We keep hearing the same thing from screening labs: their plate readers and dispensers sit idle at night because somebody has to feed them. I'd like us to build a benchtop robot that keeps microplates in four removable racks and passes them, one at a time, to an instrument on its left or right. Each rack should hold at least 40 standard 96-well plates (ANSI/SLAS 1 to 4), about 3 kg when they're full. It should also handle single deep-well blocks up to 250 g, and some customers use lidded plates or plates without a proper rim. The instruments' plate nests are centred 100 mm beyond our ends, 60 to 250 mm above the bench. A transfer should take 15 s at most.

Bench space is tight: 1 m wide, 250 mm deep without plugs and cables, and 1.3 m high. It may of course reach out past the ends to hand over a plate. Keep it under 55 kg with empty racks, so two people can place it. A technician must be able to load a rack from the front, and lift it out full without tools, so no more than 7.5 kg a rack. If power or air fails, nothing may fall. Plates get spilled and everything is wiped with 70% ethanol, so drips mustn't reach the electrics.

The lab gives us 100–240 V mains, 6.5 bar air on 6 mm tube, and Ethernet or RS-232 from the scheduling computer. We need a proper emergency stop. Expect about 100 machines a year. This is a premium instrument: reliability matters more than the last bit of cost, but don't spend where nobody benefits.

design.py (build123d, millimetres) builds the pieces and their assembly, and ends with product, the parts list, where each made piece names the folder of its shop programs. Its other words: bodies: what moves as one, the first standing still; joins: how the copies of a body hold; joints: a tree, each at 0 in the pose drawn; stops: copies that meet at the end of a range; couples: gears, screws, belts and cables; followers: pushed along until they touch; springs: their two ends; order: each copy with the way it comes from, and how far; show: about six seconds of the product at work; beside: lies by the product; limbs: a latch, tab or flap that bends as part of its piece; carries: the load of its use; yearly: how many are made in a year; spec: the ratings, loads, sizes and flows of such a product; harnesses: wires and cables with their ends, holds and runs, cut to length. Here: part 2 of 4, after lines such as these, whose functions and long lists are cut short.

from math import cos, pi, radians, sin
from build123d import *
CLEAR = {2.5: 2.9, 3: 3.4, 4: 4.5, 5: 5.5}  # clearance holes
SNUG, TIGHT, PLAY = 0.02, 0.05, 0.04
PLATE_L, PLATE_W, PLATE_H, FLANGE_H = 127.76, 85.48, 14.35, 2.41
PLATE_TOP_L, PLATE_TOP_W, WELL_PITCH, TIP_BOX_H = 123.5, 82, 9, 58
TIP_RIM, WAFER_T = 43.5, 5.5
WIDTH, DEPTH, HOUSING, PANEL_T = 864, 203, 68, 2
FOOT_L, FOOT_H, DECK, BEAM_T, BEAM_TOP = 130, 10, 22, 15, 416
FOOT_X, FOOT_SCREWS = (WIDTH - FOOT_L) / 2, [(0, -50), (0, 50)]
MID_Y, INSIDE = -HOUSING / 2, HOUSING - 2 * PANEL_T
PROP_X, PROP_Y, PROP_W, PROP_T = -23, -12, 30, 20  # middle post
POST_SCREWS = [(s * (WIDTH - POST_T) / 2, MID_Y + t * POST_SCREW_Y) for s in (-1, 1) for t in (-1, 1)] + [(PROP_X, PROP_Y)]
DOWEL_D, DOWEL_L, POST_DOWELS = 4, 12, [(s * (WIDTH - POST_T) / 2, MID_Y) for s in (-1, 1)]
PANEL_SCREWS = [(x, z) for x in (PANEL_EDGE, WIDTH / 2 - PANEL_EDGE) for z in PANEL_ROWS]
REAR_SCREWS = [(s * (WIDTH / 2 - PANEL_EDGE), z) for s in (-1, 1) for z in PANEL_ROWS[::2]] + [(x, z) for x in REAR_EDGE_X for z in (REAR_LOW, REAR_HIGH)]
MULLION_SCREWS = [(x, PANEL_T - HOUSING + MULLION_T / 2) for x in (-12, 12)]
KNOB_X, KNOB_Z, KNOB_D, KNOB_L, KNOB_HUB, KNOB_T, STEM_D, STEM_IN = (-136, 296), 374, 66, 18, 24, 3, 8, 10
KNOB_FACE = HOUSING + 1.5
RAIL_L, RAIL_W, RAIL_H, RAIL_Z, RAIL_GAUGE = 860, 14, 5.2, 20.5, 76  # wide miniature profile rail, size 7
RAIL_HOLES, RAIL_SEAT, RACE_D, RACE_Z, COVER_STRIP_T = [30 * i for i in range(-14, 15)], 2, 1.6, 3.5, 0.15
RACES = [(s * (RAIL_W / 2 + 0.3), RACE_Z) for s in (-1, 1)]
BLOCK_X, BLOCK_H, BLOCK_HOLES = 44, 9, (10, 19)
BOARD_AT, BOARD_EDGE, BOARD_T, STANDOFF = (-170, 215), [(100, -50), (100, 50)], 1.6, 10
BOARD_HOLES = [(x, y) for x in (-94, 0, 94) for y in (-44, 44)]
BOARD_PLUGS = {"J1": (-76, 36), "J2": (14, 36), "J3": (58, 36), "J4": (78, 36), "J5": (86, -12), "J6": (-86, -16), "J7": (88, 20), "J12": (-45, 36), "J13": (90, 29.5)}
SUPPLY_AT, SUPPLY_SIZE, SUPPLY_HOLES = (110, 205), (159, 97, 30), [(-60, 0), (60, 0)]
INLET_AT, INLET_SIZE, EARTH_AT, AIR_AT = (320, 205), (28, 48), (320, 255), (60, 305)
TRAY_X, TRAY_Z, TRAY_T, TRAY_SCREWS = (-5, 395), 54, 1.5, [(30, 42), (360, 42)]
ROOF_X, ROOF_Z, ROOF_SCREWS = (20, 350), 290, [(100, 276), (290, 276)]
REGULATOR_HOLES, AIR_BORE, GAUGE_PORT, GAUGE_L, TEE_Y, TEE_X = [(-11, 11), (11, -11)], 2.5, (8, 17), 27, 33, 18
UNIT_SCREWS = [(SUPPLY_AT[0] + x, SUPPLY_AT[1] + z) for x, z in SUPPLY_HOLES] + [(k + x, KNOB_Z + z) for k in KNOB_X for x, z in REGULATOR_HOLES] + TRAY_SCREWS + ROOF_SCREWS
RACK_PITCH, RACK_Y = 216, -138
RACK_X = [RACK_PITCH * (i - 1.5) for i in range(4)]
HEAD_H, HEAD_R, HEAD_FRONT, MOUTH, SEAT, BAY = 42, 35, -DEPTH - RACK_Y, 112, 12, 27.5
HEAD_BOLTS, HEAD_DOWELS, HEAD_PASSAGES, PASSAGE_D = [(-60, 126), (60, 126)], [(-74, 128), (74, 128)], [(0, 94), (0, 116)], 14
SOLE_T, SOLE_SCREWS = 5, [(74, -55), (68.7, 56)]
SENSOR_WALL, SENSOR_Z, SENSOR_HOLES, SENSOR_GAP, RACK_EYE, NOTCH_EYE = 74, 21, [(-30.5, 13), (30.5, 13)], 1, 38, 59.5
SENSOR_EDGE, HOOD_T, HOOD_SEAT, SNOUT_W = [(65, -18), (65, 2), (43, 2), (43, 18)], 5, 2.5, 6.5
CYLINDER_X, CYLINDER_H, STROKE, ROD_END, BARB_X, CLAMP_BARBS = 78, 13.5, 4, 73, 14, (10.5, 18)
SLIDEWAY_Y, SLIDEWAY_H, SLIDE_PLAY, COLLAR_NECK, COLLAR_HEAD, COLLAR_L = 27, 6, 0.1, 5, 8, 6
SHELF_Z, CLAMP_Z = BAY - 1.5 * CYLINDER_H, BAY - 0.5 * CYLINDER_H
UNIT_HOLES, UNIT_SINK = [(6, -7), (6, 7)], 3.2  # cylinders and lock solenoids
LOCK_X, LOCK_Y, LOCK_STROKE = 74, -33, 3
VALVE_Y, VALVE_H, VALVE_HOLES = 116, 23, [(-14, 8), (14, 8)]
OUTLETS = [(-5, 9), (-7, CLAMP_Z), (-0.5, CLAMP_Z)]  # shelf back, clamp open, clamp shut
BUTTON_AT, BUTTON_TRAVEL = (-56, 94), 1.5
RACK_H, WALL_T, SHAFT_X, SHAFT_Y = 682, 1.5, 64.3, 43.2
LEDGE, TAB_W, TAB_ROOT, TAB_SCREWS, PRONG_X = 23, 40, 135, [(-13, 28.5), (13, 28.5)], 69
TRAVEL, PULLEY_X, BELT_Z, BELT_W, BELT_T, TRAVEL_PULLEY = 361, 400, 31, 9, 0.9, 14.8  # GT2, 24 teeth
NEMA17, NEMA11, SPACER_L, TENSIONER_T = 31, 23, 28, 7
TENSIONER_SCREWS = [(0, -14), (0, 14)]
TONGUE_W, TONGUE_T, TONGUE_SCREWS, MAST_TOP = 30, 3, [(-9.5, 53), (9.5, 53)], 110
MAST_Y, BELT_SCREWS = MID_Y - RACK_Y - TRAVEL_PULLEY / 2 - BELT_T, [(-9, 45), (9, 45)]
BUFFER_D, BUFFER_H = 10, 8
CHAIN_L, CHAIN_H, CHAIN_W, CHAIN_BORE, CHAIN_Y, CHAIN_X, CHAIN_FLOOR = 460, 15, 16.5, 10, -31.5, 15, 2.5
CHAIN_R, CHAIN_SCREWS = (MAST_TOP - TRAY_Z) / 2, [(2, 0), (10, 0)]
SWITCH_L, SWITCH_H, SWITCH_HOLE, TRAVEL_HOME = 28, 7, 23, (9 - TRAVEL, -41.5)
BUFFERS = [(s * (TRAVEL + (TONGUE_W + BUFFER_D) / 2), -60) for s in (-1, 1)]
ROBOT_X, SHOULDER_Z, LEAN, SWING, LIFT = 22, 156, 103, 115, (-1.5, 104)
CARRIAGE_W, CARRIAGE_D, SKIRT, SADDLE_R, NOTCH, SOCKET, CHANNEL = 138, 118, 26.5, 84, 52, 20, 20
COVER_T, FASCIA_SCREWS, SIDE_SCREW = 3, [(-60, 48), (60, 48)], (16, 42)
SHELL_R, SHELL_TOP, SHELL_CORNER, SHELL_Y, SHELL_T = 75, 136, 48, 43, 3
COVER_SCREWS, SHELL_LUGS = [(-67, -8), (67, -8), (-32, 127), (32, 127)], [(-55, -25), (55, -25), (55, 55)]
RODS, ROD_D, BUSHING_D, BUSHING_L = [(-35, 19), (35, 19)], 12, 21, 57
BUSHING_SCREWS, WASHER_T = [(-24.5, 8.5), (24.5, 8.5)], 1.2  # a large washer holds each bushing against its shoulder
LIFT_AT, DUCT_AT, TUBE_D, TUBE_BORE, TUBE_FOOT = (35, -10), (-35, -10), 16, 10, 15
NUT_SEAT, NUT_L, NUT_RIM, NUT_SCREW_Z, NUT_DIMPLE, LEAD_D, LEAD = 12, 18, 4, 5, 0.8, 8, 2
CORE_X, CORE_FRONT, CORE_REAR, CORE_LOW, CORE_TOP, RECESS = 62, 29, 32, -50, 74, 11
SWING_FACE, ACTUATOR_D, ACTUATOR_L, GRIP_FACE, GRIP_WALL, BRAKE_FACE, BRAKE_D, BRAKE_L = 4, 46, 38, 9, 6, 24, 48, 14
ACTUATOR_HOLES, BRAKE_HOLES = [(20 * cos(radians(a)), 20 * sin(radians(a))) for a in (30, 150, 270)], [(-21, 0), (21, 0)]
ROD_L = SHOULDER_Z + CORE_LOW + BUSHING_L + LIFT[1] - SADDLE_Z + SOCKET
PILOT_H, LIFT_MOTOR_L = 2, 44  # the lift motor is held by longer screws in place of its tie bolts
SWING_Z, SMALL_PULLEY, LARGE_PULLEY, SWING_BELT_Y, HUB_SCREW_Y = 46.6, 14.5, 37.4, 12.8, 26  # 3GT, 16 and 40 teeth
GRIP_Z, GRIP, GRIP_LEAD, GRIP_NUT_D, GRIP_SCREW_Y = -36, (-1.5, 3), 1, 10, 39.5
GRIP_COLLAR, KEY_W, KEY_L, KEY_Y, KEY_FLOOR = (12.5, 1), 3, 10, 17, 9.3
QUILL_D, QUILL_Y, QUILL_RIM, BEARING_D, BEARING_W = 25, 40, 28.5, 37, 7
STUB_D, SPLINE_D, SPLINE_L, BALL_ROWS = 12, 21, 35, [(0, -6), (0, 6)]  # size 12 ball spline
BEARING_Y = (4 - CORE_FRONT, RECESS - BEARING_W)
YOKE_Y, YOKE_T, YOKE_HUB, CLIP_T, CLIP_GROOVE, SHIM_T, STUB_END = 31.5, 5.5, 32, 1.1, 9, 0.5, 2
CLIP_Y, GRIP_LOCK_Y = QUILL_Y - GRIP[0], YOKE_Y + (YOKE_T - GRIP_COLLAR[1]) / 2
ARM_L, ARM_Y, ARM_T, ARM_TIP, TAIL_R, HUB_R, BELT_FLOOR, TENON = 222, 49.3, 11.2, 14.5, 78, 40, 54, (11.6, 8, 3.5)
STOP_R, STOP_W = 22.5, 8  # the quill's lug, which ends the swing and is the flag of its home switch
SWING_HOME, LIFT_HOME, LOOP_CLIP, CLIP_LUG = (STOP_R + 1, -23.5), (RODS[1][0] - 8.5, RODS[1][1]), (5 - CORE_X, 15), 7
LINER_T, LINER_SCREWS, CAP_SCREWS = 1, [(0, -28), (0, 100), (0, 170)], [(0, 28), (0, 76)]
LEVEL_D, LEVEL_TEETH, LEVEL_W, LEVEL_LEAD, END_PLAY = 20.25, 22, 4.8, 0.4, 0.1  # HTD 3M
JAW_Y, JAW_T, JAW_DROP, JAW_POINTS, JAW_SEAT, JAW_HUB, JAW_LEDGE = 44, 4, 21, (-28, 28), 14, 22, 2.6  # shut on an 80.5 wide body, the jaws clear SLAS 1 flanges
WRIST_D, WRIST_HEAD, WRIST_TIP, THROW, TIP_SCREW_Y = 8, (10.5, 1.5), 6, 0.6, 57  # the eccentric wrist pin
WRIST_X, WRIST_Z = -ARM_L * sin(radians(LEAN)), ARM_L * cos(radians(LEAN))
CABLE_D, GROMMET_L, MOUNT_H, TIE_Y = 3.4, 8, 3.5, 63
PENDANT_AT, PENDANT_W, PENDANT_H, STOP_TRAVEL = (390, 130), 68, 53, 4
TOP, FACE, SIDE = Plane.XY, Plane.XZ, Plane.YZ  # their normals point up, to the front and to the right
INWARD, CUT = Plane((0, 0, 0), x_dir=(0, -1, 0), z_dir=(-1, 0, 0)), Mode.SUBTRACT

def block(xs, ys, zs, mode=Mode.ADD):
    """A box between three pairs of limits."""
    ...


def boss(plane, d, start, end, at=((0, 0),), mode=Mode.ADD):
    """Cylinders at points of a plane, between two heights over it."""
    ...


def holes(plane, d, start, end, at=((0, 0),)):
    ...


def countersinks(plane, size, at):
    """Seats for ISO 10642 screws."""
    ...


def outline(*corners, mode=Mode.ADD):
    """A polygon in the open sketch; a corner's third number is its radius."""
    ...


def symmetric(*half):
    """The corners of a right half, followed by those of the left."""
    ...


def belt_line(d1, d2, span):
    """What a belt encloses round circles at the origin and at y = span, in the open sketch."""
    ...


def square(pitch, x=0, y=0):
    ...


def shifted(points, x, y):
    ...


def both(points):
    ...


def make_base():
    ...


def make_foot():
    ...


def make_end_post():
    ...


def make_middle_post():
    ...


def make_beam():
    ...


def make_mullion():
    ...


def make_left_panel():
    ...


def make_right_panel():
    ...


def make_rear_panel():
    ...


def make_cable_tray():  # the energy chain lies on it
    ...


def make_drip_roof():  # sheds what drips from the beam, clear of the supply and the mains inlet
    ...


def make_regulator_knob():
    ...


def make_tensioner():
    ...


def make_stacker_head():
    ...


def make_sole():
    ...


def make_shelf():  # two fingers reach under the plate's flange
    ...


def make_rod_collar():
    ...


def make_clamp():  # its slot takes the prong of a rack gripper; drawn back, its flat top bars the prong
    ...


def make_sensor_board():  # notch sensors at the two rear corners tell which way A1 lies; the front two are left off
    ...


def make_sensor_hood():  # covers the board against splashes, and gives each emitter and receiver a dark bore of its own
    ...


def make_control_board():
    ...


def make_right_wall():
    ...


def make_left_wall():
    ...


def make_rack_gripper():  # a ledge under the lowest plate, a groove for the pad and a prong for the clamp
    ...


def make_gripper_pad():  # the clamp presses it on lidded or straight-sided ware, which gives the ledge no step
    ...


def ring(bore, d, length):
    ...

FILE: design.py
def make_core():  # carries the shoulder, the three motors, the brake and the lift bushings
    a, stop_floor = radians(SWING), BEARING_Y[0]
    flank = [(r * sin(a) + STOP_W / 2 * cos(a), r * cos(a) - STOP_W / 2 * sin(a)) for r in (10, STOP_R + 8)]
    with BuildPart() as core:
        with BuildSketch(FACE.offset(-CORE_REAR)):
            outline(*symmetric((48, CORE_LOW), (CORE_X, -32), (CORE_X, CORE_TOP)))
        extrude(amount=CORE_FRONT + CORE_REAR)
        holes(FACE, ACTUATOR_D + 2, -SWING_FACE, CORE_FRONT, [(0, SWING_Z)])
        with BuildSketch(FACE.offset(CORE_FRONT)), Locations((0, GRIP_Z - 10)):  # the grip motor's pocket
            RectangleRounded(31, 51, 5.5)
        extrude(amount=-CORE_FRONT - GRIP_FACE, mode=CUT)
        with BuildSketch(FACE.offset(CORE_FRONT)):  # room for the cable tube and its loop
            outline((-26, -60), (-26, 90), (-70, 90), (-70, -16), (-46, -16, 3), (-46, -60))
        extrude(amount=-CORE_FRONT, mode=CUT)
        with BuildSketch(FACE.offset(CORE_FRONT)):  # the lower flanks of this recess stop the quill's lug
            outline(*symmetric(flank[0], (*flank[1], 3), (30, 0), (30, 40, 6), (9, 60), (9, 80)))
        extrude(amount=-CORE_FRONT - stop_floor, mode=CUT)
        with BuildSketch(FACE.offset(CORE_FRONT)), Locations((SWING_HOME[0] + 22, 0)):  # seat of the swing's home switch
            RectangleRounded(49, 11, 3)
        extrude(amount=-CORE_FRONT - SWING_HOME[1], mode=CUT)
        block((-22, 22), (BRAKE_FACE, CORE_REAR), (CORE_LOW, CORE_TOP), CUT)
        holes(FACE, BRAKE_D + 2, -CORE_REAR, -BRAKE_FACE, [(0, SWING_Z)])
        block((-17, 17), (GRIP_FACE + GRIP_WALL, CORE_REAR), (CORE_LOW, 0), CUT)
        with BuildSketch(FACE.offset(-RECESS)):  # room for the swing belt
            belt_line(LARGE_PULLEY + 5.5, SMALL_PULLEY + 9.5, SWING_Z)
        extrude(amount=CORE_REAR, dir=(0, 1, 0), mode=CUT)
        holes(FACE, BEARING_D - 3, -RECESS, CORE_FRONT)
        holes(FACE, BEARING_D - SNUG, -BEARING_Y[0] - BEARING_W, CORE_FRONT)  # N7 seats, one each side of a shoulder
        holes(FACE, BEARING_D - SNUG, -RECESS, -BEARING_Y[1])
        holes(FACE, 21, -RECESS, 0, [(0, SWING_Z)])
        holes(FACE, 4, -RECESS, 0, shifted(ACTUATOR_HOLES, 0, SWING_Z))  # the swing motor shifts, to tension its belt
        holes(FACE, 7, -CORE_REAR, -RECESS, shifted(ACTUATOR_HOLES, 0, SWING_Z))
        holes(FACE, 2.5, -BRAKE_FACE, 9 - BRAKE_FACE, shifted(BRAKE_HOLES, 0, SWING_Z))
        holes(FACE, 22.2, -CORE_REAR, 0, [(0, GRIP_Z)])
        holes(FACE, CLEAR[2.5], -CORE_REAR, 0, square(NEMA11, 0, GRIP_Z))
        holes(TOP, 18, CORE_LOW, CORE_TOP, RODS + [LIFT_AT])
        holes(TOP, BUSHING_D + SNUG, CORE_LOW, CORE_LOW + BUSHING_L, RODS)
        holes(TOP, 5, CORE_LOW, CORE_LOW + 18, BUSHING_SCREWS)
        holes(TOP, 22.2, CORE_TOP - PILOT_H - 0.5, CORE_TOP, [LIFT_AT])
        holes(TOP, 3, CORE_TOP - 9, CORE_TOP, square(NEMA17, *LIFT_AT) + shifted([LIFT_HOME], -SWITCH_HOLE, 0))
        for y, at in ((CORE_FRONT, SHELL_LUGS), (-SWING_HOME[1], [(SWING_HOME[0] + SWITCH_HOLE, 0)]), (0, shifted([LOOP_CLIP], CLIP_LUG, 0))):
            holes(FACE, 3, y - 9, y, at)
    return core.part


def key_shape(z, undersize=0, mode=Mode.ADD):
    """A DIN 6885 A key or its keyway, along the shoulder axis on the side away from the wrist."""
    with BuildSketch(FACE.offset(KEY_FLOOR)) as slot, Locations((0, z)):
        SlotOverall(KEY_L - undersize, KEY_W - undersize, rotation=90)
    extrude(slot.sketch, KEY_W + (mode == CUT), mode=mode)


def make_quill():  # the hollow shoulder shaft, with the ball spline of an arm in each end
    with BuildPart() as quill:
        boss(TOP, QUILL_D - SNUG, -QUILL_Y, QUILL_Y)
        boss(TOP, QUILL_D + SNUG / 2, BEARING_Y[0], RECESS)  # k5 in the bearings
        boss(TOP, QUILL_RIM, -CORE_FRONT, BEARING_Y[0])
        with BuildSketch(TOP.offset(-CORE_FRONT)) as lug:
            Rectangle(STOP_W, STOP_R, align=(Align.CENTER, Align.MIN))
            Circle(QUILL_RIM / 2)
            fillet(lug.vertices().filter_by_position(Axis.Y, 10, 15), 3.2)
            Circle(STOP_R, mode=Mode.INTERSECT)
        extrude(amount=CORE_FRONT + BEARING_Y[0] - 0.5)
        holes(TOP, SPLINE_D + SNUG, -QUILL_Y, QUILL_Y)
        for z in (-KEY_Y, KEY_Y):  # these keyways set the two arms in line; the front bearing and the pulley cover the keys
            key_shape(z, SNUG, CUT)
        block((QUILL_D / 2 - 0.5, QUILL_D), (-5, 5), (HUB_SCREW_Y - 3, QUILL_Y), CUT)  # flat for the pulley's set screw
    return quill.part


# The pieces of one arm: z runs outward along the shoulder axis, y toward the wrist.

def make_arm_shaft():  # a ball spline shaft; its maker cuts the clip groove, the tenon and the thread
    with BuildPart() as shaft:
        boss(TOP, STUB_D - PLAY, STUB_END, CLIP_Y)
        holes(TOP, 2, STUB_END, CLIP_Y, BALL_ROWS)
        boss(TOP, CLIP_GROOVE, STUB_END, BELT_FLOOR)
        boss(TOP, STUB_D - PLAY, CLIP_Y + CLIP_T + END_PLAY / 2, BELT_FLOOR)
        with BuildSketch(TOP.offset(BELT_FLOOR)):  # tight in the arm, and drawn in by its screw
            SlotOverall(TENON[0] + SNUG, TENON[1] + SNUG)
        extrude(amount=TENON[2] - 0.2)
        holes(TOP, 4, BELT_FLOOR - 9, BELT_FLOOR + TENON[2])
    return shaft.part


def make_spline_nut():  # its two rows of balls are drawn as ribs
    with BuildPart() as nut:
        add(ring(STUB_D, SPLINE_D, SPLINE_L))
        boss(TOP, 2 - SNUG, 0, SPLINE_L, BALL_ROWS)
        key_shape(KEY_Y + SPLINE_L - QUILL_Y, SNUG, CUT)
    return nut.part


def make_spline_key():
    with BuildPart() as key:
        key_shape(KEY_Y)
    return key.part


def make_grip_nut():  # its collar bears the grip; it is turned to centre its jaw, and locked by a set screw
    return stepped((GRIP_NUT_D - PLAY, 0, YOKE_T), (GRIP_COLLAR[0], YOKE_T - GRIP_COLLAR[1], YOKE_T), bore=(5, 0, YOKE_T))


def level_teeth():
    """Cuts the HTD 3M grooves of a levelling pulley."""
    with BuildSketch(TOP.offset(BELT_FLOOR)) as grooves:
        with PolarLocations(LEVEL_D / 2 + 0.8, LEVEL_TEETH):
            SlotOverall(4, 1.9)
    extrude(grooves.sketch, -LEVEL_W - END_PLAY, mode=CUT)


def make_yoke():  # slides its arm in and out, and is the fixed pulley of the levelling belt
    with BuildPart() as yoke:
        with BuildSketch(TOP.offset(YOKE_Y)):
            belt_line(YOKE_HUB + 2, GRIP_NUT_D + 6, GRIP_Z)
        extrude(amount=YOKE_T, dir=(0, 0, 1))
        boss(TOP, YOKE_HUB, YOKE_Y, ARM_Y - LINER_T - 0.5)
        boss(TOP, LEVEL_D, YOKE_Y, BELT_FLOOR - END_PLAY)
        chamfer(yoke.edges().sort_by(Axis.Z)[-1], LEVEL_LEAD)
        level_teeth()
        holes(TOP, QUILL_D + 2, YOKE_Y, CLIP_Y + CLIP_T + SHIM_T + END_PLAY / 2)
        holes(TOP, STUB_D, YOKE_Y, BELT_FLOOR)
        holes(TOP, GRIP_NUT_D, YOKE_Y, BELT_FLOOR, [(0, GRIP_Z)])
        holes(TOP, GRIP_COLLAR[0] + 0.5, YOKE_Y + YOKE_T - GRIP_COLLAR[1], BELT_FLOOR, [(0, GRIP_Z)])
        holes(FACE, 2.5, -GRIP_Z, GRIP_NUT_D - GRIP_Z, [(0, GRIP_LOCK_Y)])
    return yoke.part


def fan(tail, corner, waist, neck, tip):
    """An arm's outline in the open sketch: a tail arc, hollow flanks and a round tip."""
    with BuildSketch() as shape:
        with BuildLine():
            ThreePointArc(corner, waist, neck)
            Line(neck, tip)
            mirror(about=Plane.YZ)
            ThreePointArc(tip, (0, tip[1] + tip[0]), (-tip[0], tip[1]))
            ThreePointArc(corner, (0, -tail), (-corner[0], corner[1]))
        make_face()
        fillet(shape.vertices().group_by(Axis.Y)[0], 3)
    add(shape.sketch)


def make_arm():
    with BuildPart() as arm:
        with BuildSketch(TOP.offset(ARM_Y)):
            fan(TAIL_R, (60, -50), (34, 5), (17, 100), (ARM_TIP, ARM_L))
        extrude(amount=ARM_T, dir=(0, 0, 1))
        with BuildSketch(TOP.offset(ARM_Y)) as hub:
            fan(TAIL_R, (60, -50), (34, 5), (17, 100), (ARM_TIP, ARM_L))
            Circle(HUB_R)
            fillet(hub.vertices().filter_by_position(Axis.Y, -30, 40), 12)
        extrude(amount=ARM_T - 3, dir=(0, 0, 1))
        with BuildSketch(TOP.offset(ARM_Y)):  # the levelling belt's channel
            with Locations((0, ARM_L / 2)):
                SlotCenterToCenter(ARM_L, 24.5, rotation=90)
            with Locations(*LINER_SCREWS):
                Circle(5, mode=CUT)
        extrude(amount=BELT_FLOOR - ARM_Y, mode=CUT)
        with BuildSketch(TOP.offset(BELT_FLOOR)):
            SlotOverall(*TENON[:2])
        extrude(amount=TENON[2], mode=CUT)
        countersinks(TOP.offset(ARM_Y + ARM_T), 4, [(0, 0)])
        holes(TOP, WRIST_TIP, ARM_Y, ARM_Y + ARM_T, [(THROW, ARM_L)])
        holes(FACE, 3, -ARM_L - ARM_TIP, -ARM_L, [(THROW, TIP_SCREW_Y)])
        holes(TOP, 3, ARM_Y, ARM_Y + ARM_T, CAP_SCREWS)
        holes(TOP, 3, ARM_Y, ARM_Y + 8, LINER_SCREWS)
    return arm.part


def make_arm_cover():
    with BuildPart() as cover:
        with BuildSketch():
            fan(TAIL_R - 1, (58, -50), (32, 5), (13, 70), (9, 84))
        extrude(amount=COVER_T, dir=(0, 0, 1))
        countersinks(TOP.offset(COVER_T), 3, CAP_SCREWS)
    return cover.part


def make_arm_liner():
    with BuildPart() as liner:
        with BuildSketch():
            with Locations((0, ARM_L / 2)):
                SlotCenterToCenter(ARM_L, 2 * ARM_TIP - 1, rotation=90)
            Circle(HUB_R - 1)
        extrude(amount=LINER_T)
        holes(TOP, LEVEL_D + 1, 0, LINER_T, [(0, 0), (0, ARM_L)])
        holes(TOP, CLEAR[3], 0, LINER_T, LINER_SCREWS)
    return liner.part


def make_wrist_pulley():
    end = BELT_FLOOR - END_PLAY
    with BuildPart() as pulley:
        boss(TOP, JAW_SEAT - PLAY, JAW_Y, end)
        boss(TOP, LEVEL_D, JAW_Y + JAW_T, end)
        level_teeth()
        holes(TOP, WRIST_D, JAW_Y, end)
        holes(TOP, WRIST_HEAD[0] + 0.5, JAW_Y, JAW_Y + WRIST_HEAD[1])
    return pulley.part


def make_wrist_pin():  # turned by its slot, the eccentric tip tensions the levelling belt; a set screw locks it
    end = ARM_Y + ARM_T
    with BuildPart() as pin:
        boss(TOP, WRIST_HEAD[0], JAW_Y, JAW_Y + WRIST_HEAD[1])
        boss(TOP, WRIST_D - PLAY, JAW_Y, BELT_FLOOR)
        boss(TOP, WRIST_TIP - PLAY, JAW_Y, end, [(THROW, 0)])
        block((-WRIST_D, WRIST_D), (-0.7, 0.7), (end - 1.2, end), CUT)
    return pin.part


def make_jaw():
    with BuildPart() as jaw:
        with BuildSketch() as shape:
            outline(*symmetric((5, 0), (5, 6 - JAW_DROP), (33, 3.5 - JAW_DROP, 3), (33, -4 - JAW_DROP, 3)))
            Circle(JAW_HUB / 2)
            fillet(shape.vertices().filter_by_position(Axis.X, -6, 6).filter_by_position(Axis.Y, -JAW_DROP, 0), 2.1)
        extrude(amount=JAW_T)
        block((-24, 24), (-0.5 - JAW_DROP, 2.5 - JAW_DROP), (-JAW_LEDGE, 0))  # this ledge goes under the lowest flange and bears the stack
        holes(TOP, JAW_SEAT, 0, JAW_T)
        holes(FACE, 2.5, -JAW_HUB, 0, [(0, JAW_T / 2)])  # the jaw is set level and locked here
        holes(TOP, 3, 0, JAW_T, [(x, -JAW_DROP) for x in JAW_POINTS])
    return jaw.part


def head_outline(inset, mode=Mode.ADD):
    """The robot head seen from the front, in the open sketch."""
    with BuildSketch() as shape:
        outline(*symmetric((SHELL_R - inset, 0), (SHELL_R - inset, SHELL_TOP - inset, SHELL_CORNER - inset)))
        Circle(SHELL_R - inset)
    add(shape.sketch, mode=mode)


def make_shell():
    inner = SHELL_Y - COVER_T
    with BuildPart() as shell:
        with BuildSketch(FACE):
            head_outline(0)
            head_outline(SHELL_T, CUT)
        extrude(amount=SHELL_Y, both=True)
        with BuildSketch(FACE):  # ribs that seat the covers
            for x, z in COVER_SCREWS:
                with Locations((x, z + 4) if z > 0 else (x * 1.06, z)):
                    SlotOverall(17, 9, rotation=90 if z > 0 else 0)
            head_outline(1, Mode.INTERSECT)
        extrude(amount=inner, both=True)
        with BuildSketch(FACE.offset(CORE_FRONT)):  # lugs on the core
            with Locations(*[(x * 1.2, z) for x, z in SHELL_LUGS]):
                SlotOverall(34, 12)
            head_outline(1, Mode.INTERSECT)
        extrude(amount=4)
        holes(FACE, CLEAR[3], CORE_FRONT, inner, SHELL_LUGS)
        for s in (-1, 1):
            holes(FACE, 4, s * (inner - 8), s * inner, COVER_SCREWS)
        with BuildSketch(TOP.offset(-SHELL_R)), Locations(*both([(LIFT_AT[0], LIFT_AT[1] + 35)])):  # the columns pass here
            SlotCenterToCenter(70, TUBE_D + 3, rotation=90)
        extrude(amount=25, mode=CUT)
    return shell.part


def make_head_cover():
    with BuildPart() as cover:
        with BuildSketch():
            head_outline(SHELL_T + 0.3)
        extrude(amount=COVER_T)
        holes(TOP, YOKE_HUB + 2, 0, COVER_T)
        countersinks(TOP.offset(COVER_T), 3, COVER_SCREWS)
    return cover.part


# ---------------------------------------------------------------- bought parts

def hex_socket(across, top, depth):
    with BuildSketch(TOP.offset(top)) as socket:
        RegularPolygon(across / 2, 6, major_radius=False)
    extrude(socket.sketch, -depth, mode=CUT)


def cap_screw(d, length):  # ISO 4762
    with BuildPart() as screw:
        boss(TOP, d, -length, 0)
        boss(TOP, {2.5: 4.5, 3: 5.5, 4: 7, 5: 8.5}[d], 0, d)
        hex_socket(0.8 * d, d, 0.55 * d)
    return screw.part


def button_screw(d, length):  # ISO 7380
    with BuildPart() as screw:
        with BuildSketch(FACE):
            outline((0, -length), (d / 2, -length), (d / 2, 0), (0.95 * d, 0), (0.95 * d, 0.15 * d), (0.45 * d, 0.55 * d), (0, 0.55 * d))
        revolve()
        hex_socket(0.63 * d, 0.55 * d, 0.35 * d)
    return screw.part


def flat_screw(d, length):  # ISO 10642
    with BuildPart() as screw:
        with BuildSketch(FACE):
            outline((0, -length), (d / 2, -length), (d / 2, -0.62 * d), (1.12 * d, 0), (0, 0))
        revolve()
        hex_socket(0.63 * d, 0, 0.44 * d)
    return screw.part


def set_screw(d, length):  # ISO 4026
    with BuildPart() as screw:
        boss(TOP, d, -length, 0)
        hex_socket(d / 2, 0, d / 2)
    return screw.part


def make_grip_point():  # ISO 4027
    with BuildPart() as point:
        add(set_screw(3, 6))
        chamfer(point.edges().sort_by(Axis.Z)[0], 1.2)
    return point.part


def stepped(*steps, bore=None):
    """A round bought part from (diameter, from, to) steps."""
    with BuildPart() as part:
        for step in steps:
            boss(TOP, *step)
        if bore:
            holes(TOP, *bore)
    return part.part


def hex_nut(d, across, height):
    with BuildPart() as nut:
        with BuildSketch():
            RegularPolygon(across / 2, 6, major_radius=False)
            Circle(d / 2, mode=CUT)
        extrude(amount=height)
    return nut.part


def make_e_clip():  # DIN 6799
    with BuildPart() as clip:
        add(ring(CLIP_GROOVE, 18.5, CLIP_T))
        block((0, 10), (-3.8, 3.8), (0, CLIP_T), CUT)
    return clip.part


def make_rail():
    with BuildPart() as rail:
        block((-RAIL_L / 2, RAIL_L / 2), (-RAIL_W / 2, RAIL_W / 2), (0, RAIL_H))
        holes(SIDE, RACE_D, -RAIL_L / 2, RAIL_L / 2, RACES)
        holes(TOP, 3.5, 0, RAIL_H, [(x, 0) for x in RAIL_HOLES])
        holes(TOP, 6, RAIL_SEAT, RAIL_H, [(x, 0) for x in RAIL_HOLES])
    return rail.part


def make_cover_strip():  # closes the rail's screw holes against spills
    with BuildPart() as cover:
        block((-RAIL_L / 2, RAIL_L / 2), (-RAIL_W / 2, RAIL_W / 2), (0, COVER_STRIP_T))
    return cover.part


def make_rail_block():  # its two rows of balls are drawn as ribs
    ends, half = (-15.6, 15.6), RAIL_W / 2 + 0.3
    with BuildPart() as runner:
        block(ends, (-12.5, 12.5), (1.9, BLOCK_H))
        block(ends, (-half, half), (0, RAIL_H + 0.5), CUT)
        boss(SIDE, RACE_D - PLAY, *ends, RACES)
        holes(TOP, 3, BLOCK_H - 4, BLOCK_H, [(s * BLOCK_HOLES[0] / 2, t * BLOCK_HOLES[1] / 2) for s in (-1, 1) for t in (-1, 1)])
    return runner.part


def make_guide_rod():
    with BuildPart() as rod:
        add(stepped((ROD_D, 0, ROD_L), bore=(5, 0, 22)))
        holes(TOP, 5, ROD_L - 22, ROD_L)
    return rod.part


def make_lift_nut():  # its flange bears the head; a set screw stands in its dimple
    with BuildPart() as nut:
        add(stepped((TUBE_D, 0, NUT_RIM), (NUT_SEAT - PLAY, 0, NUT_L), bore=(LEAD_D, 0, NUT_L)))
        holes(SIDE, 3.2, NUT_SEAT / 2 - NUT_DIMPLE, TUBE_D, [(0, NUT_RIM + NUT_SCREW_Z)])
    return nut.part


def motor(size, length, pitch, screw, depth, side=(), end=()):
    """A motor with encoder and driver, its face on z = 0. Its sockets lie on +x, so far behind the face, or in its end."""
    with BuildPart() as body:
        with BuildSketch() as section:
            Rectangle(size, size)
            chamfer(section.vertices(), size / 14)
        extrude(amount=-length)
        boss(TOP, 22, 0, PILOT_H)
        holes(TOP, 5 + PLAY, -length, PILOT_H)
        holes(TOP, screw, -depth, 0, square(pitch))
        for z in side:
            block((size / 2 - 5, size / 2), (-6.4, 6.4), (-z - 3, 3 - z), CUT)
        for y in end:
            block((-6.4, 6.4), (y - 3, y + 3), (-length, 5 - length), CUT)
    return body.part


def make_swing_motor():
    with BuildPart() as body:
        add(stepped((ACTUATOR_D, -ACTUATOR_L, 0), (18, 0, 1), bore=(6 + PLAY, -31, 1)))
        holes(TOP, 3, -6, 0, ACTUATOR_HOLES)
        block((-6.4, 6.4), (ACTUATOR_D / 2 - 5, ACTUATOR_D), (1 - ACTUATOR_L, 7 - ACTUATOR_L), CUT)
    return body.part


def make_brake():
    with BuildPart() as body:
        add(stepped((BRAKE_D, 0, BRAKE_L), bore=(12 + PLAY, 0, BRAKE_L)))
        holes(TOP, 3.4, 0, BRAKE_L, BRAKE_HOLES)
        holes(TOP, 5.5, 6, BRAKE_L, BRAKE_HOLES)
    return body.part


def make_brake_hub():  # its D-bore takes the flat of the motor's shaft
    with BuildPart() as hub:
        add(ring(6, 12, 10))
        block((2.5, 4), (-3, 3), (0, 10))
    return hub.part


def make_home_switch():  # it senses at x = 0
    with BuildPart() as switch:
        block((0, SWITCH_L), (-4, 4), (0, SWITCH_H))
        holes(TOP, 3.2, 0, SWITCH_H, [(SWITCH_HOLE, 0)])
    return switch.part


def motor_shaft(d, length):
    with BuildPart() as shaft:
        boss(TOP, d, -30, length)
        block((d / 2 - 0.5, d), (-d, d), (PILOT_H + 1, length), CUT)
    return shaft.part


def pulley(bore, screw, screw_z, *steps):
    with BuildPart() as wheel:
        add(stepped(*steps, bore=(bore, 0, 30)))
        holes(SIDE, screw, 0, 25, [(0, screw_z)])
    return wheel.part


def belt(d1, d2, span, thickness, width):
    """The back of a toothed belt round pulleys at the origin and at y = span."""
    # belts and bought pulleys are drawn without their teeth
    with BuildPart() as loop:
        for grow, mode in ((2 * thickness, Mode.ADD), (0, CUT)):
            with BuildSketch():
                belt_line(d1 + grow, d2 + grow, span)
            extrude(amount=width, dir=(0, 0, 1), mode=mode)
    return loop.part


def make_energy_chain():  # its links are drawn as one tube
    low, high = TRAY_Z + CHAIN_H / 2, MAST_TOP + CHAIN_H / 2
    bend = CHAIN_X + (CHAIN_L - pi * CHAIN_R + ROBOT_X) / 2
    with BuildPart() as chain:
        for height, width, mode in ((CHAIN_H, CHAIN_W, Mode.ADD), (CHAIN_BORE, CHAIN_BORE, CUT)):
            with BuildSketch(FACE):
                with BuildLine():
                    Line((CHAIN_X, low), (bend, low))
                    ThreePointArc((bend, low), (bend + CHAIN_R, low + CHAIN_R), (bend, high))
                    Line((bend, high), (ROBOT_X + CHAIN_X, high))
                trace(line_width=height)
            extrude(amount=width / 2, both=True, mode=mode)
        holes(FACE, 4.1, -CHAIN_W, CHAIN_W, [(CHAIN_X + 6, low), (ROBOT_X + CHAIN_X + 6, high)])
    return chain.part


def make_chain_bracket():  # with a bridge for a cable tie, and two studs that snap into the end link
    with BuildPart() as bracket:
        block((-7, CHAIN_X), (-CHAIN_W / 2 + 2, CHAIN_W / 2 - 2), (0, CHAIN_FLOOR))
        block((-7, -2), (-2, 2), (0, 5))
        block((-6, -3), (-2, 2), (CHAIN_FLOOR, 3.9), CUT)
        for s in (-1, 1):
            block((CHAIN_X - 8, CHAIN_X + 10), (s * 3.6, s * CHAIN_BORE / 2), (CHAIN_FLOOR, CHAIN_H - CHAIN_FLOOR))
            boss(FACE, 4, s * 4, s * (CHAIN_BORE / 2 + 0.5), [(CHAIN_X + 6, CHAIN_H / 2)])
        holes(TOP, 3.2, 0, CHAIN_FLOOR, CHAIN_SCREWS)
    return bracket.part


def make_cable_clip():  # the bundle runs along x
    with BuildPart() as clip:
        block((-4, 4), (-CLIP_LUG - 4, 0), (0, 2))
        boss(SIDE, 6, -4, 4, [(0, 3)])
        holes(SIDE, CABLE_D, -4, 4, [(0, 3)])
        holes(TOP, 3.2, 0, 2, [(0, -CLIP_LUG)])
    return clip.part


def make_pendant():
    with BuildPart() as box:
        with BuildSketch():
            RectangleRounded(PENDANT_W, PENDANT_W, 8)
        extrude(amount=PENDANT_H)
        fillet(box.edges().group_by(Axis.Z)[-1], 4)
        boss(TOP, 29, PENDANT_H, PENDANT_H + 12)
        holes(TOP, 22 + PLAY, PENDANT_H - STOP_TRAVEL, PENDANT_H + 12)
        boss(SIDE, 15, -PENDANT_W / 2 - 15, 0, [(0, 14)])
    return box.part


def make_stop_button():
    with BuildPart() as button:
        add(stepped((22, 0, 24), (40, 24, 34)))
        fillet(button.edges().sort_by(Axis.Z)[-1], 5)
    return button.part


def make_belt_clamp():  # steel, as it is also the flag of the travel switch
    with BuildPart() as clamp:
        block((-14, 14), (MAST_Y, MAST_Y + 5), (BELT_Z - 1, BELT_SCREWS[0][1] + 4))
        block((-14, 14), (MAST_Y, MAST_Y + BELT_T), (BELT_Z - 1, BELT_Z + BELT_W + 0.2), CUT)
        holes(FACE, 3, -MAST_Y - 5, -MAST_Y, BELT_SCREWS)
    return clamp.part


def actuator(length, *barbs):
    """The body of an air cylinder or a lock solenoid; its rod leaves toward -x."""
    half = CYLINDER_H / 2
    with BuildPart() as body:
        block((0, length), (-11, 11), (-half, half))
        holes(SIDE, 4 + PLAY, 0, length - 2)
        holes(TOP, 3.3, -half, half, UNIT_HOLES)
        for s in (-1, 1):
            holes(TOP, 5.8, s * (half - UNIT_SINK), s * half, UNIT_HOLES)
        for x in barbs:
            boss(FACE, 6, -15, -10, [(x, 0)])
            holes(FACE, AIR_BORE, -15, 0, [(x, 0)])
    return body.part


def make_lock_pin():  # the rack's foot cams it back by its bevel
    with BuildPart() as pin:
        boss(SIDE, 4, SHAFT_X + 0.1, LOCK_X + 18 - LOCK_STROKE)
        with BuildSketch(FACE):
            outline((SHAFT_X, -1.2), (SHAFT_X + 2.7, 3), (SHAFT_X, 3))
        extrude(amount=3, both=True, mode=CUT)
    return pin.part


def make_valve_block():
    with BuildPart() as valves:
        block((-20, 20), (-10, 13), (BAY - VALVE_H, BAY))
        boss(SIDE, 6, -25, 25, OUTLETS)
        boss(TOP, 8, -4, BAY)
        holes(SIDE, AIR_BORE, -25, 25, OUTLETS)
        holes(TOP, AIR_BORE, -4, SHELF_Z)
        block((-2, 2), (-8.5, 2), (SHELF_Z - 1, CLAMP_Z + 2), CUT)
        holes(TOP, 3.3, 0, BAY, VALVE_HOLES)
        holes(TOP, 5.8, 0, BAY - VALVE_H + UNIT_SINK, VALVE_HOLES)
    return valves.part


def make_regulator():  # z runs forward from the rear panel
    with BuildPart() as regulator:
        block((-18, 18), (-18, 18), (0, 40))
        boss(FACE, 10, 0, 26, [(-10, 17), (8, 31)])
        boss(SIDE, 10, -26, 0, [(-8, 17)])
        holes(FACE, AIR_BORE, 8, 26, [(-10, 17), (8, 31)])
        holes(SIDE, AIR_BORE, -26, 0, [(-8, 17)])
        block((-12, 12), (-12, -6), (14, 34), CUT)
        holes(SIDE, 5, -18, -11, [GAUGE_PORT])
        holes(FACE, AIR_BORE, -GAUGE_PORT[0], 8, [(-11, GAUGE_PORT[1])])
        holes(TOP, STEM_D + PLAY, 25, 40)
        holes(TOP, 3, 0, 7, REGULATOR_HOLES)
    return regulator.part


def make_air_tee():  # its 6 mm stem plugs into the inlet; both ports take 4 mm tube
    with BuildPart() as tee:
        add(stepped((6, 5, TEE_Y), (10, TEE_Y - 10, TEE_Y)))
        boss(SIDE, 11, -TEE_X, TEE_X, [(0, TEE_Y)])
        holes(TOP, 4, 5, TEE_Y)
        holes(SIDE, AIR_BORE, -TEE_X, TEE_X, [(0, TEE_Y)])
    return tee.part


def make_supply():
    (w, h, t) = SUPPLY_SIZE
    with BuildPart() as supply:
        block((-w / 2, w / 2), (-h / 2, h / 2), (0, t))
        holes(TOP, 3, 0, 6, SUPPLY_HOLES)
    return supply.part


def make_mains_inlet():  # IEC 60320 C14, with a fuse drawer and a rocker
    w, h = INLET_SIZE[0] / 2, INLET_SIZE[1] / 2
    with BuildPart() as inlet:
        block((-w, w), (-h, h), (0, 24))
        block((-w - 2, w + 2), (-h - 2, h + 2), (-2.5, 0))
        with BuildSketch(FACE):  # snap lugs
            outline(*symmetric((w + 0.6, PANEL_T), (w, PANEL_T + 5)))
        extrude(amount=5, both=True)
        block((-12, 12), (-22, -5), (-2.5, 14), CUT)
        block((-9.2, 9.2), (7.8, 20.2), (-2.5, 5), CUT)
        holes(FACE, 2 + PLAY, -22, -6, [(0, 0)])
        for x, y, tip in ((-7, -15.5, 2), (0, -11.5, -1), (7, -15.5, 2)):
            block((x - 1, x + 1), (y - 2, y + 2), (tip, 14))
    return inlet.part


def make_rocker():
    with BuildPart() as rocker:
        with BuildSketch(FACE.offset(-14)):
            outline((-8, -3), (0, -3.5), (8, -6), (8, 2.2), (0, 4.9), (-8, 5))
        extrude(amount=6, both=True)
        boss(FACE, 2, -21.9, -6.1)
    return rocker.part


def make_tie_mount():  # the bundle runs along x
    with BuildPart() as mount:
        block((-5, 5), (-5, 5), (0, 1))
        block((-3.5, 3.5), (-2, 2), (0, MOUNT_H))
        block((-1.5, 1.5), (-2, 2), (1, 2.4), CUT)
    return mount.part


def footprint(height):
    """The flange and body of ANSI/SLAS ware, in the open part."""
    with BuildSketch() as flange:
        RectangleRounded(PLATE_L, PLATE_W, 3.2)
    extrude(flange.sketch, FLANGE_H)
    with BuildSketch() as body:
        Rectangle(PLATE_TOP_L, PLATE_TOP_W)
        chamfer(body.vertices().group_by(Axis.X)[0], 4)  # the notches at A1 and H1
    extrude(body.sketch, height)


def make_microplate():
    with BuildPart() as ware:
        footprint(PLATE_H)
        block((-58, 58), (-38, 38), (0, 1.5), CUT)
        with BuildSketch(TOP.offset(3.5)), GridLocations(WELL_PITCH, WELL_PITCH, 12, 8):
            Rectangle(7.5, 7.5)
        extrude(amount=PLATE_H, mode=CUT)
    return ware.part


def make_tip_box():  # in a stack, its floor stands on the tips below
    with BuildPart() as box:
        footprint(TIP_RIM)
        with BuildSketch(TOP.offset(1.5)):
            RectangleRounded(PLATE_TOP_L - 3, PLATE_TOP_W - 3, 6)
        extrude(amount=TIP_RIM, mode=CUT)
    return box.part


def make_tip_wafer():  # the box's rim and its 96 tips are drawn as one
    top = TIP_RIM + WAFER_T
    with BuildPart() as tip:
        with BuildSketch(FACE):
            outline((0, 6), (0.5, 6), (2.8, top - 1.5), (3.5, top - 0.5), (3.5, TIP_BOX_H), (2.6, TIP_BOX_H), (2.25, top - 1.5), (0, top - 1.5))
        revolve()
    with BuildPart() as wafer:
        with BuildSketch(TOP.offset(TIP_RIM)):
            RectangleRounded(PLATE_L - 0.5, PLATE_W - 0.5, 3.2)
        extrude(amount=WAFER_T)
        with BuildSketch(TOP.offset(TIP_RIM)):  # centres it in the box
            RectangleRounded(PLATE_TOP_L - 3.4, PLATE_TOP_W - 3.4, 6)
        extrude(amount=-2)
        with GridLocations(WELL_PITCH, WELL_PITCH, 12, 8):
            add(tip.part)
    return wafer.part


# ---------------------------------------------------------------- places

UP, DOWN, HALF, FLIP = Rot(), Rot(180, 0, 0), Rot(0, 0, 180), Rot(0, 180, 0)
FRONT, RIGHT, LEFT = Rot(90, 0, 0), Rot(0, 90, 0), Rot(0, -90, 0)  # where a piece's z points
REAR = HALF * FRONT
HEADS = [Pos(x, RACK_Y, BEAM_TOP) for x in RACK_X]
RACKS = [head * Pos(0, 0, SEAT) for head in HEADS]
CARRIAGE = [Pos(ROBOT_X, RACK_Y, 0)]
SHOULDER = [Pos(ROBOT_X, RACK_Y, SHOULDER_Z)]
YOKES = [SHOULDER[0] * side for side in (FRONT, REAR)]
ARMS = [SHOULDER[0] * Rot(0, -LEAN, 0) * side for side in (FRONT, REAR)]
WRISTS = [SHOULDER[0] * Pos(WRIST_X, 0, WRIST_Z) * side for side in (FRONT, REAR)]
TRAVEL_MOTOR = [Pos(-PULLEY_X, MID_Y, DECK + SPACER_L) * DOWN]
LIFT_MOTOR = [SHOULDER[0] * Pos(*LIFT_AT, CORE_TOP) * FLIP]
SWING_MOTOR = [SHOULDER[0] * Pos(0, SWING_FACE, SWING_Z) * REAR]
BRAKE = [SHOULDER[0] * Pos(0, BRAKE_FACE, SWING_Z) * REAR]
GRIP_MOTOR = [SHOULDER[0] * Pos(0, GRIP_FACE, GRIP_Z) * REAR * Rot(0, 0, -90)]
SWITCHES = [SHOULDER[0] * Pos(*SWING_HOME) * FRONT, SHOULDER[0] * Pos(*LIFT_HOME, CORE_TOP) * HALF, Pos(*TRAVEL_HOME, DECK) * Rot(0, 0, 90)]
CHAIN_ENDS = [Pos(0, CHAIN_Y, TRAY_Z), Pos(ROBOT_X, CHAIN_Y, MAST_TOP)]
GAUGES = [Pos(x - 18, -PANEL_T - GAUGE_PORT[1], KNOB_Z + GAUGE_PORT[0]) * LEFT for x in KNOB_X]
RAIL_Y = [RACK_Y - RAIL_GAUGE / 2, RACK_Y + RAIL_GAUGE / 2]
HELD = (ROBOT_X + WRIST_X, RACK_Y, SHOULDER_Z + WRIST_Z - JAW_DROP - 5)
STACK_Z = BEAM_TOP + SEAT + LEDGE
TIP_BOXES = [Pos(RACK_X[0], RACK_Y, STACK_Z + i * TIP_BOX_H) for i in range(4)]
UNDER_STACK = STACK_Z - PLATE_H - (HELD[2] - WRIST_Z + ARM_L)  # the lift at which the held plate meets a stack


def level(points, z, turn=UP):
    return [Pos(x, y, z) * turn for x, y in points]


def upright(points, y, turn=FRONT):
    return [Pos(x, y, z) * turn for x, z in points]


def sideways(points, x, turns=(LEFT, RIGHT)):
    return [Pos(s * x, y, z) * turn for s, turn in zip((1, -1), turns) for y, z in points]


def paired(*heights):
    return [Pos(0, 0, z) * side for z in heights for side in (UP, FLIP)]


def spot(place, x=0, y=0, z=0):
    return tuple((place * Pos(x, y, z)).position)


def heading(place, way):
    return tuple((place * Pos(way)).position - place.position)


def put(part, places=(UP,), frames=(UP,)):
    return [frame * place * part for frame in frames for place in places]


ALONG_Z, BUS_Y, HOSE_Y = FRONT * Rot(0, 0, 90), RACK_Y + HEAD_PASSAGES[0][1], RACK_Y + HEAD_PASSAGES[1][1]

MOUNTS = {  # cable tie mounts by the piece that they stick to
    "Rear panel-1": {**{f"port {n}": Pos(BOARD_AT[0] + BOARD_PLUGS[f"J{n}"][0], -PANEL_T, 300) * ALONG_Z for n in (1, 2, 3, 4)},
                     "travel": Pos(-310, -PANEL_T, 150) * FRONT, "mains": Pos(255, -PANEL_T, 195) * FRONT, "feed": Pos(8, -PANEL_T, 110) * ALONG_Z,
                     "home": Pos(-365, -PANEL_T, 90) * ALONG_Z, "gauge 1": Pos(-215, -PANEL_T, 315) * ALONG_Z, "gauge 2": Pos(10, -PANEL_T, 335) * ALONG_Z,
                     **{f"top {x}": Pos(x, -PANEL_T, 393) * FRONT for x in (200, 60)},
                     **{f"air {x}": Pos(x, -PANEL_T, z) * FRONT for x, z in ((-240, 345), (185, 340), (190, 305))}},
    "Beam-1": {f"beam {x}": Pos(x, y, BEAM_TOP - BEAM_T) * DOWN for x, y in ((-285, BUS_Y), (70, BUS_Y + 4), (285, BUS_Y - 7), (165, BUS_Y - 13), (55, BUS_Y - 13))},
    "Middle post-1": {f"post {z}": Pos(PROP_X, PROP_Y - PROP_T / 2, z) * FRONT for z in (375, 350, 305, 270, 230, 160)},
    "Tongue-1": {"mast": CARRIAGE[0] * Pos(0, MAST_Y - TONGUE_T, 65) * ALONG_Z},
    "Carriage-1": {"channel": CARRIAGE[0] * Pos(0, RAIL_GAUGE / 2, SKIRT + CHANNEL) * DOWN * Rot(0, 0, 90)},
    "Core-1": {"core": SHOULDER[0] * Pos(38, -CORE_FRONT, 22) * ALONG_Z},
}
TIES = [(name, host, place) for host, places in MOUNTS.items() for name, place in places.items()]
LOOP_HOLD = SHOULDER[0] * Pos(LOOP_CLIP[0], 0, LOOP_CLIP[1]) * ALONG_Z

if __name__ == "__main__":
    assembly = Compound(children=[
        make_base(),  # Base-1
        *put(make_foot(), [Pos(FOOT_X, -DEPTH / 2), Pos(-FOOT_X, -DEPTH / 2) * HALF]),  # Foot
        *put(cap_screw(5, 16), level(both(shifted(FOOT_SCREWS, FOOT_X, -DEPTH / 2)), 5.5, DOWN)),  # Foot screw
        *put(make_end_post(), [Pos(-WIDTH / 2, MID_Y, DECK), Pos(WIDTH / 2, MID_Y, DECK) * HALF]),  # End post
        Pos(PROP_X, PROP_Y, DECK) * make_middle_post(),  # Middle post-1
        make_beam(),  # Beam-1
        make_mullion(),  # Mullion-1
        *put(cap_screw(4, 20), level(POST_SCREWS, FOOT_H + 4.5, DOWN) + level(POST_SCREWS + MULLION_SCREWS, BEAM_TOP - 4.5)),  # Frame screw
        *put(stepped((DOWEL_D, 0, DOWEL_L)), [p for z in (DECK, BEAM_TOP - BEAM_T) for p in level(POST_DOWELS, z - DOWEL_L / 2)]),  # Post dowel
        *put(stepped((PASSAGE_D - PLAY, -8, 0), (17, 0, 4), bore=(11, -8, 4)), level(HEAD_PASSAGES, 0), HEADS),  # Passage bush
        Pos(0, PANEL_T - HOUSING) * make_left_panel(),  # Left panel-1
        Pos(0, PANEL_T - HOUSING) * make_right_panel(),  # Right panel-1
        make_rear_panel(),  # Rear panel-1
        *put(button_screw(4, 10), upright(both(PANEL_SCREWS), -HOUSING) + upright(REAR_SCREWS, 0, REAR)),  # Panel screw
        make_cable_tray(),  # Cable tray-1
        make_drip_roof(),  # Drip roof-1
        *put(hex_nut(3, 5.5, 2.4), upright(TRAY_SCREWS + ROOF_SCREWS, -PANEL_T - TRAY_T) + level(shifted(CHAIN_SCREWS, 0, CHAIN_Y), TRAY_Z - TRAY_T, DOWN)),  # Tray nut
        *put(make_chain_bracket(), CHAIN_ENDS),  # Chain bracket
        *put(button_screw(3, 8), level(CHAIN_SCREWS, CHAIN_FLOOR), CHAIN_ENDS),  # Chain screw
        Pos(0, CHAIN_Y) * make_energy_chain(),  # Energy chain-1
        *put(make_supply(), upright([SUPPLY_AT], -PANEL_T)),  # Power supply
        *put(make_regulator(), upright([(x, KNOB_Z) for x in KNOB_X], -PANEL_T)),  # Regulator
        *put(stepped((STEM_D, 27, KNOB_FACE - KNOB_L + STEM_IN)), upright([(x, KNOB_Z) for x in KNOB_X], 0)),  # Regulator stem
        *put(stepped((5, -4, 0), (12, 0, GAUGE_L)), GAUGES),  # Pressure sensor
        *put(make_regulator_knob(), upright([(x, KNOB_Z) for x in KNOB_X], -KNOB_FACE, REAR)),  # Regulator knob
        *put(set_screw(4, 8), upright([(x - KNOB_HUB / 2, KNOB_Z) for x in KNOB_X], KNOB_L - STEM_IN / 2 - KNOB_FACE, LEFT)),  # Knob screw
        *put(button_screw(3, 6), upright(UNIT_SCREWS, 0, REAR)),  # Unit screw
        *put(make_mains_inlet(), upright([INLET_AT], 0)),  # Mains inlet
        *put(make_rocker(), upright([INLET_AT], 0)),  # Power switch
        *put(stepped((4, 0, 12)), upright([EARTH_AT], 0)),  # Earth stud
        *put(hex_nut(4, 7, 5), upright([EARTH_AT], -PANEL_T - 0.8)),  # Earth nut
        *put(stepped((17, -9, 0), (12, 0, 19), bore=(6, -9, 19)), upright([AIR_AT], 0)),  # Air inlet
        *put(make_air_tee(), upright([AIR_AT], 0)),  # Air tee
        *put(hex_nut(12, 18, 6), upright([AIR_AT], -PANEL_T)),  # Air inlet nut
        *put(ring(3, 4.2, STANDOFF), upright(shifted(BOARD_HOLES, *BOARD_AT), 0)),  # Standoff
        *put(make_control_board(), upright([BOARD_AT], -STANDOFF)),  # Control board
        *put(button_screw(3, 6), upright(shifted(BOARD_HOLES, *BOARD_AT), -STANDOFF - BOARD_T)),  # Board screw
        Pos(PENDANT_AT) * make_pendant(),  # Pendant-1
        Pos(*PENDANT_AT, PENDANT_H) * make_stop_button(),  # Stop button-1

        *put(make_rail(), level([(0, y) for y in RAIL_Y], RAIL_Z)),  # Rail
        *put(make_rail_block(), level([(ROBOT_X + x, y) for y in RAIL_Y for x in (-BLOCK_X, BLOCK_X)], RAIL_Z)),  # Rail block
        *put(cap_screw(3, 12), level([(x, y) for y in RAIL_Y for x in RAIL_HOLES], RAIL_Z + RAIL_SEAT)),  # Rail screw
        *put(make_cover_strip(), level([(0, y) for y in RAIL_Y], RAIL_Z + RAIL_H)),  # Cover strip
        *put(ring(4, BUFFER_D, BUFFER_H), level(BUFFERS, DECK)),  # Buffer
        *put(cap_screw(4, 16), level(BUFFERS, DECK + BUFFER_H)),  # Buffer screw
        *put(make_home_switch(), SWITCHES[2:]),  # Travel switch
        *put(motor(42, 78, NEMA17, 3, 5.5, end=(-10, 10)), TRAVEL_MOTOR),  # Travel motor
        *put(motor_shaft(5, 21), TRAVEL_MOTOR),  # Travel motor shaft
        *put(ring(3.2, 7, SPACER_L), level(square(NEMA17), 0), TRAVEL_MOTOR),  # Motor spacer
        *put(cap_screw(3, 40), level(square(NEMA17, -PULLEY_X, MID_Y), FOOT_H + 4.5, DOWN)),  # Travel motor screw
        *put(pulley(5, 3, 6, (18, 2.5, 9.5), (TRAVEL_PULLEY, 2.5, 20.5), (18, 19.5, 20.5)), TRAVEL_MOTOR),  # Travel pulley
        Pos(PULLEY_X, MID_Y, DECK) * make_tensioner(),  # Tensioner-1
        *put(cap_screw(4, 16), level(shifted(TENSIONER_SCREWS, PULLEY_X, MID_Y), DECK + TENSIONER_T)),  # Tensioner screw
        Pos(PULLEY_X, MID_Y, DECK + TENSIONER_T) * stepped((5, -6.5, 0), (6 - PLAY, 0, 13), (10, 13, 17)),  # Idler screw-1
        Pos(PULLEY_X, MID_Y, BELT_Z) * stepped((9, -1.9, 10.9), (18, -1.5, -0.5), (TRAVEL_PULLEY, -1, 10), (18, 9.5, 10.5), bore=(6, -2, 11)),  # Idler pulley-1
        Pos(-PULLEY_X, MID_Y, BELT_Z) * Rot(0, 0, -90) * belt(TRAVEL_PULLEY, TRAVEL_PULLEY, 2 * PULLEY_X, BELT_T, BELT_W),  # Travel belt-1

        *put(make_stacker_head(), HEADS),  # Stacker head
        *put(cap_screw(5, 25), level(HEAD_BOLTS, -BEAM_T, DOWN), HEADS),  # Head bolt
        *put(stepped((DOWEL_D, 0, DOWEL_L)), level(HEAD_DOWELS, -DOWEL_L / 2), HEADS),  # Head dowel
        *put(make_sole(), paired(-SOLE_T / 2), HEADS),  # Sole
        *put(button_screw(4, 12), level(both(SOLE_SCREWS), -SOLE_T, DOWN), HEADS),  # Sole screw
        *put(actuator(22, BARB_X), [side * Pos(CYLINDER_X, 0) for side in paired(SHELF_Z)], HEADS),  # Air cylinder
        *put(actuator(22, *CLAMP_BARBS), [side * Pos(CYLINDER_X, 0) for side in paired(CLAMP_Z)], HEADS),  # Clamp cylinder
        *put(stepped((3, -6, 0), (4, 0, 25 - STROKE)), [side * Pos(ROD_END, 0) * RIGHT for side in paired(SHELF_Z)], HEADS),  # Cylinder rod
        *put(stepped((3, -6, 0), (4, 0, 25 - STROKE)), [side * Pos(ROD_END, 0) * RIGHT for side in paired(CLAMP_Z)], HEADS),  # Clamp rod
        *put(make_rod_collar(), [side * Pos(ROD_END - COLLAR_L, 0) * RIGHT for side in paired(SHELF_Z)], HEADS),  # Rod collar
        *put(make_shelf(), (UP, HALF), HEADS),  # Shelf
        *put(make_clamp(), [Pos(0, 0, CLAMP_Z) * side for side in (UP, HALF)], HEADS),  # Clamp
        *put(cap_screw(3, 30), level(both(shifted(UNIT_HOLES, CYLINDER_X, 0)), BAY - 2 * CYLINDER_H + UNIT_SINK, DOWN), HEADS),  # Cylinder screw
        *put(actuator(20), [side * Pos(LOCK_X, LOCK_Y) for side in paired(CLAMP_Z)], HEADS),  # Lock solenoid
        *put(make_lock_pin(), [Pos(0, LOCK_Y, CLAMP_Z) * side for side in (UP, HALF)], HEADS),  # Lock pin
        *put(cap_screw(3, 16), level(both(shifted(UNIT_HOLES, LOCK_X, LOCK_Y)), BAY - CYLINDER_H + UNIT_SINK, DOWN), HEADS),  # Solenoid screw
        *put(make_valve_block(), [Pos(0, VALVE_Y)], HEADS),  # Valve block
        *put(cap_screw(3, 25), level(shifted(VALVE_HOLES, 0, VALVE_Y), BAY - VALVE_H + UNIT_SINK, DOWN), HEADS),  # Valve screw
        *put(stepped((12, -16, 0), (15, 0, 1), bore=(9 + PLAY, -5, 1)), level([BUTTON_AT], HEAD_H), HEADS),  # Release switch
        *put(stepped((9, BUTTON_TRAVEL - 5, BUTTON_TRAVEL + 1)), level([BUTTON_AT], HEAD_H), HEADS),  # Release button
        *put(make_sensor_board(), upright([(0, SENSOR_Z)], SENSOR_WALL - SENSOR_GAP), HEADS),  # Sensor board
        *put(ring(3.2, 6, SENSOR_GAP), upright(shifted(SENSOR_HOLES, 0, SENSOR_Z), SENSOR_WALL), HEADS),  # Sensor spacer
        *put(make_sensor_hood(), upright([(0, SENSOR_Z)], SENSOR_WALL - SENSOR_GAP - BOARD_T), HEADS),  # Sensor hood
        *put(button_screw(3, 10), upright(shifted(SENSOR_HOLES, 0, SENSOR_Z), SENSOR_WALL - SENSOR_GAP - BOARD_T - HOOD_SEAT), HEADS),  # Sensor screw

        *put(make_right_wall(), RACKS),  # Right wall
        *put(make_left_wall(), RACKS),  # Left wall
        *put(make_rack_gripper(), (UP, HALF), RACKS),  # Rack gripper
        *put(make_gripper_pad(), (UP, HALF), RACKS),  # Gripper pad
        *put(flat_screw(2.5, 5), sideways(TAB_SCREWS, SHAFT_X), RACKS),  # Gripper screw
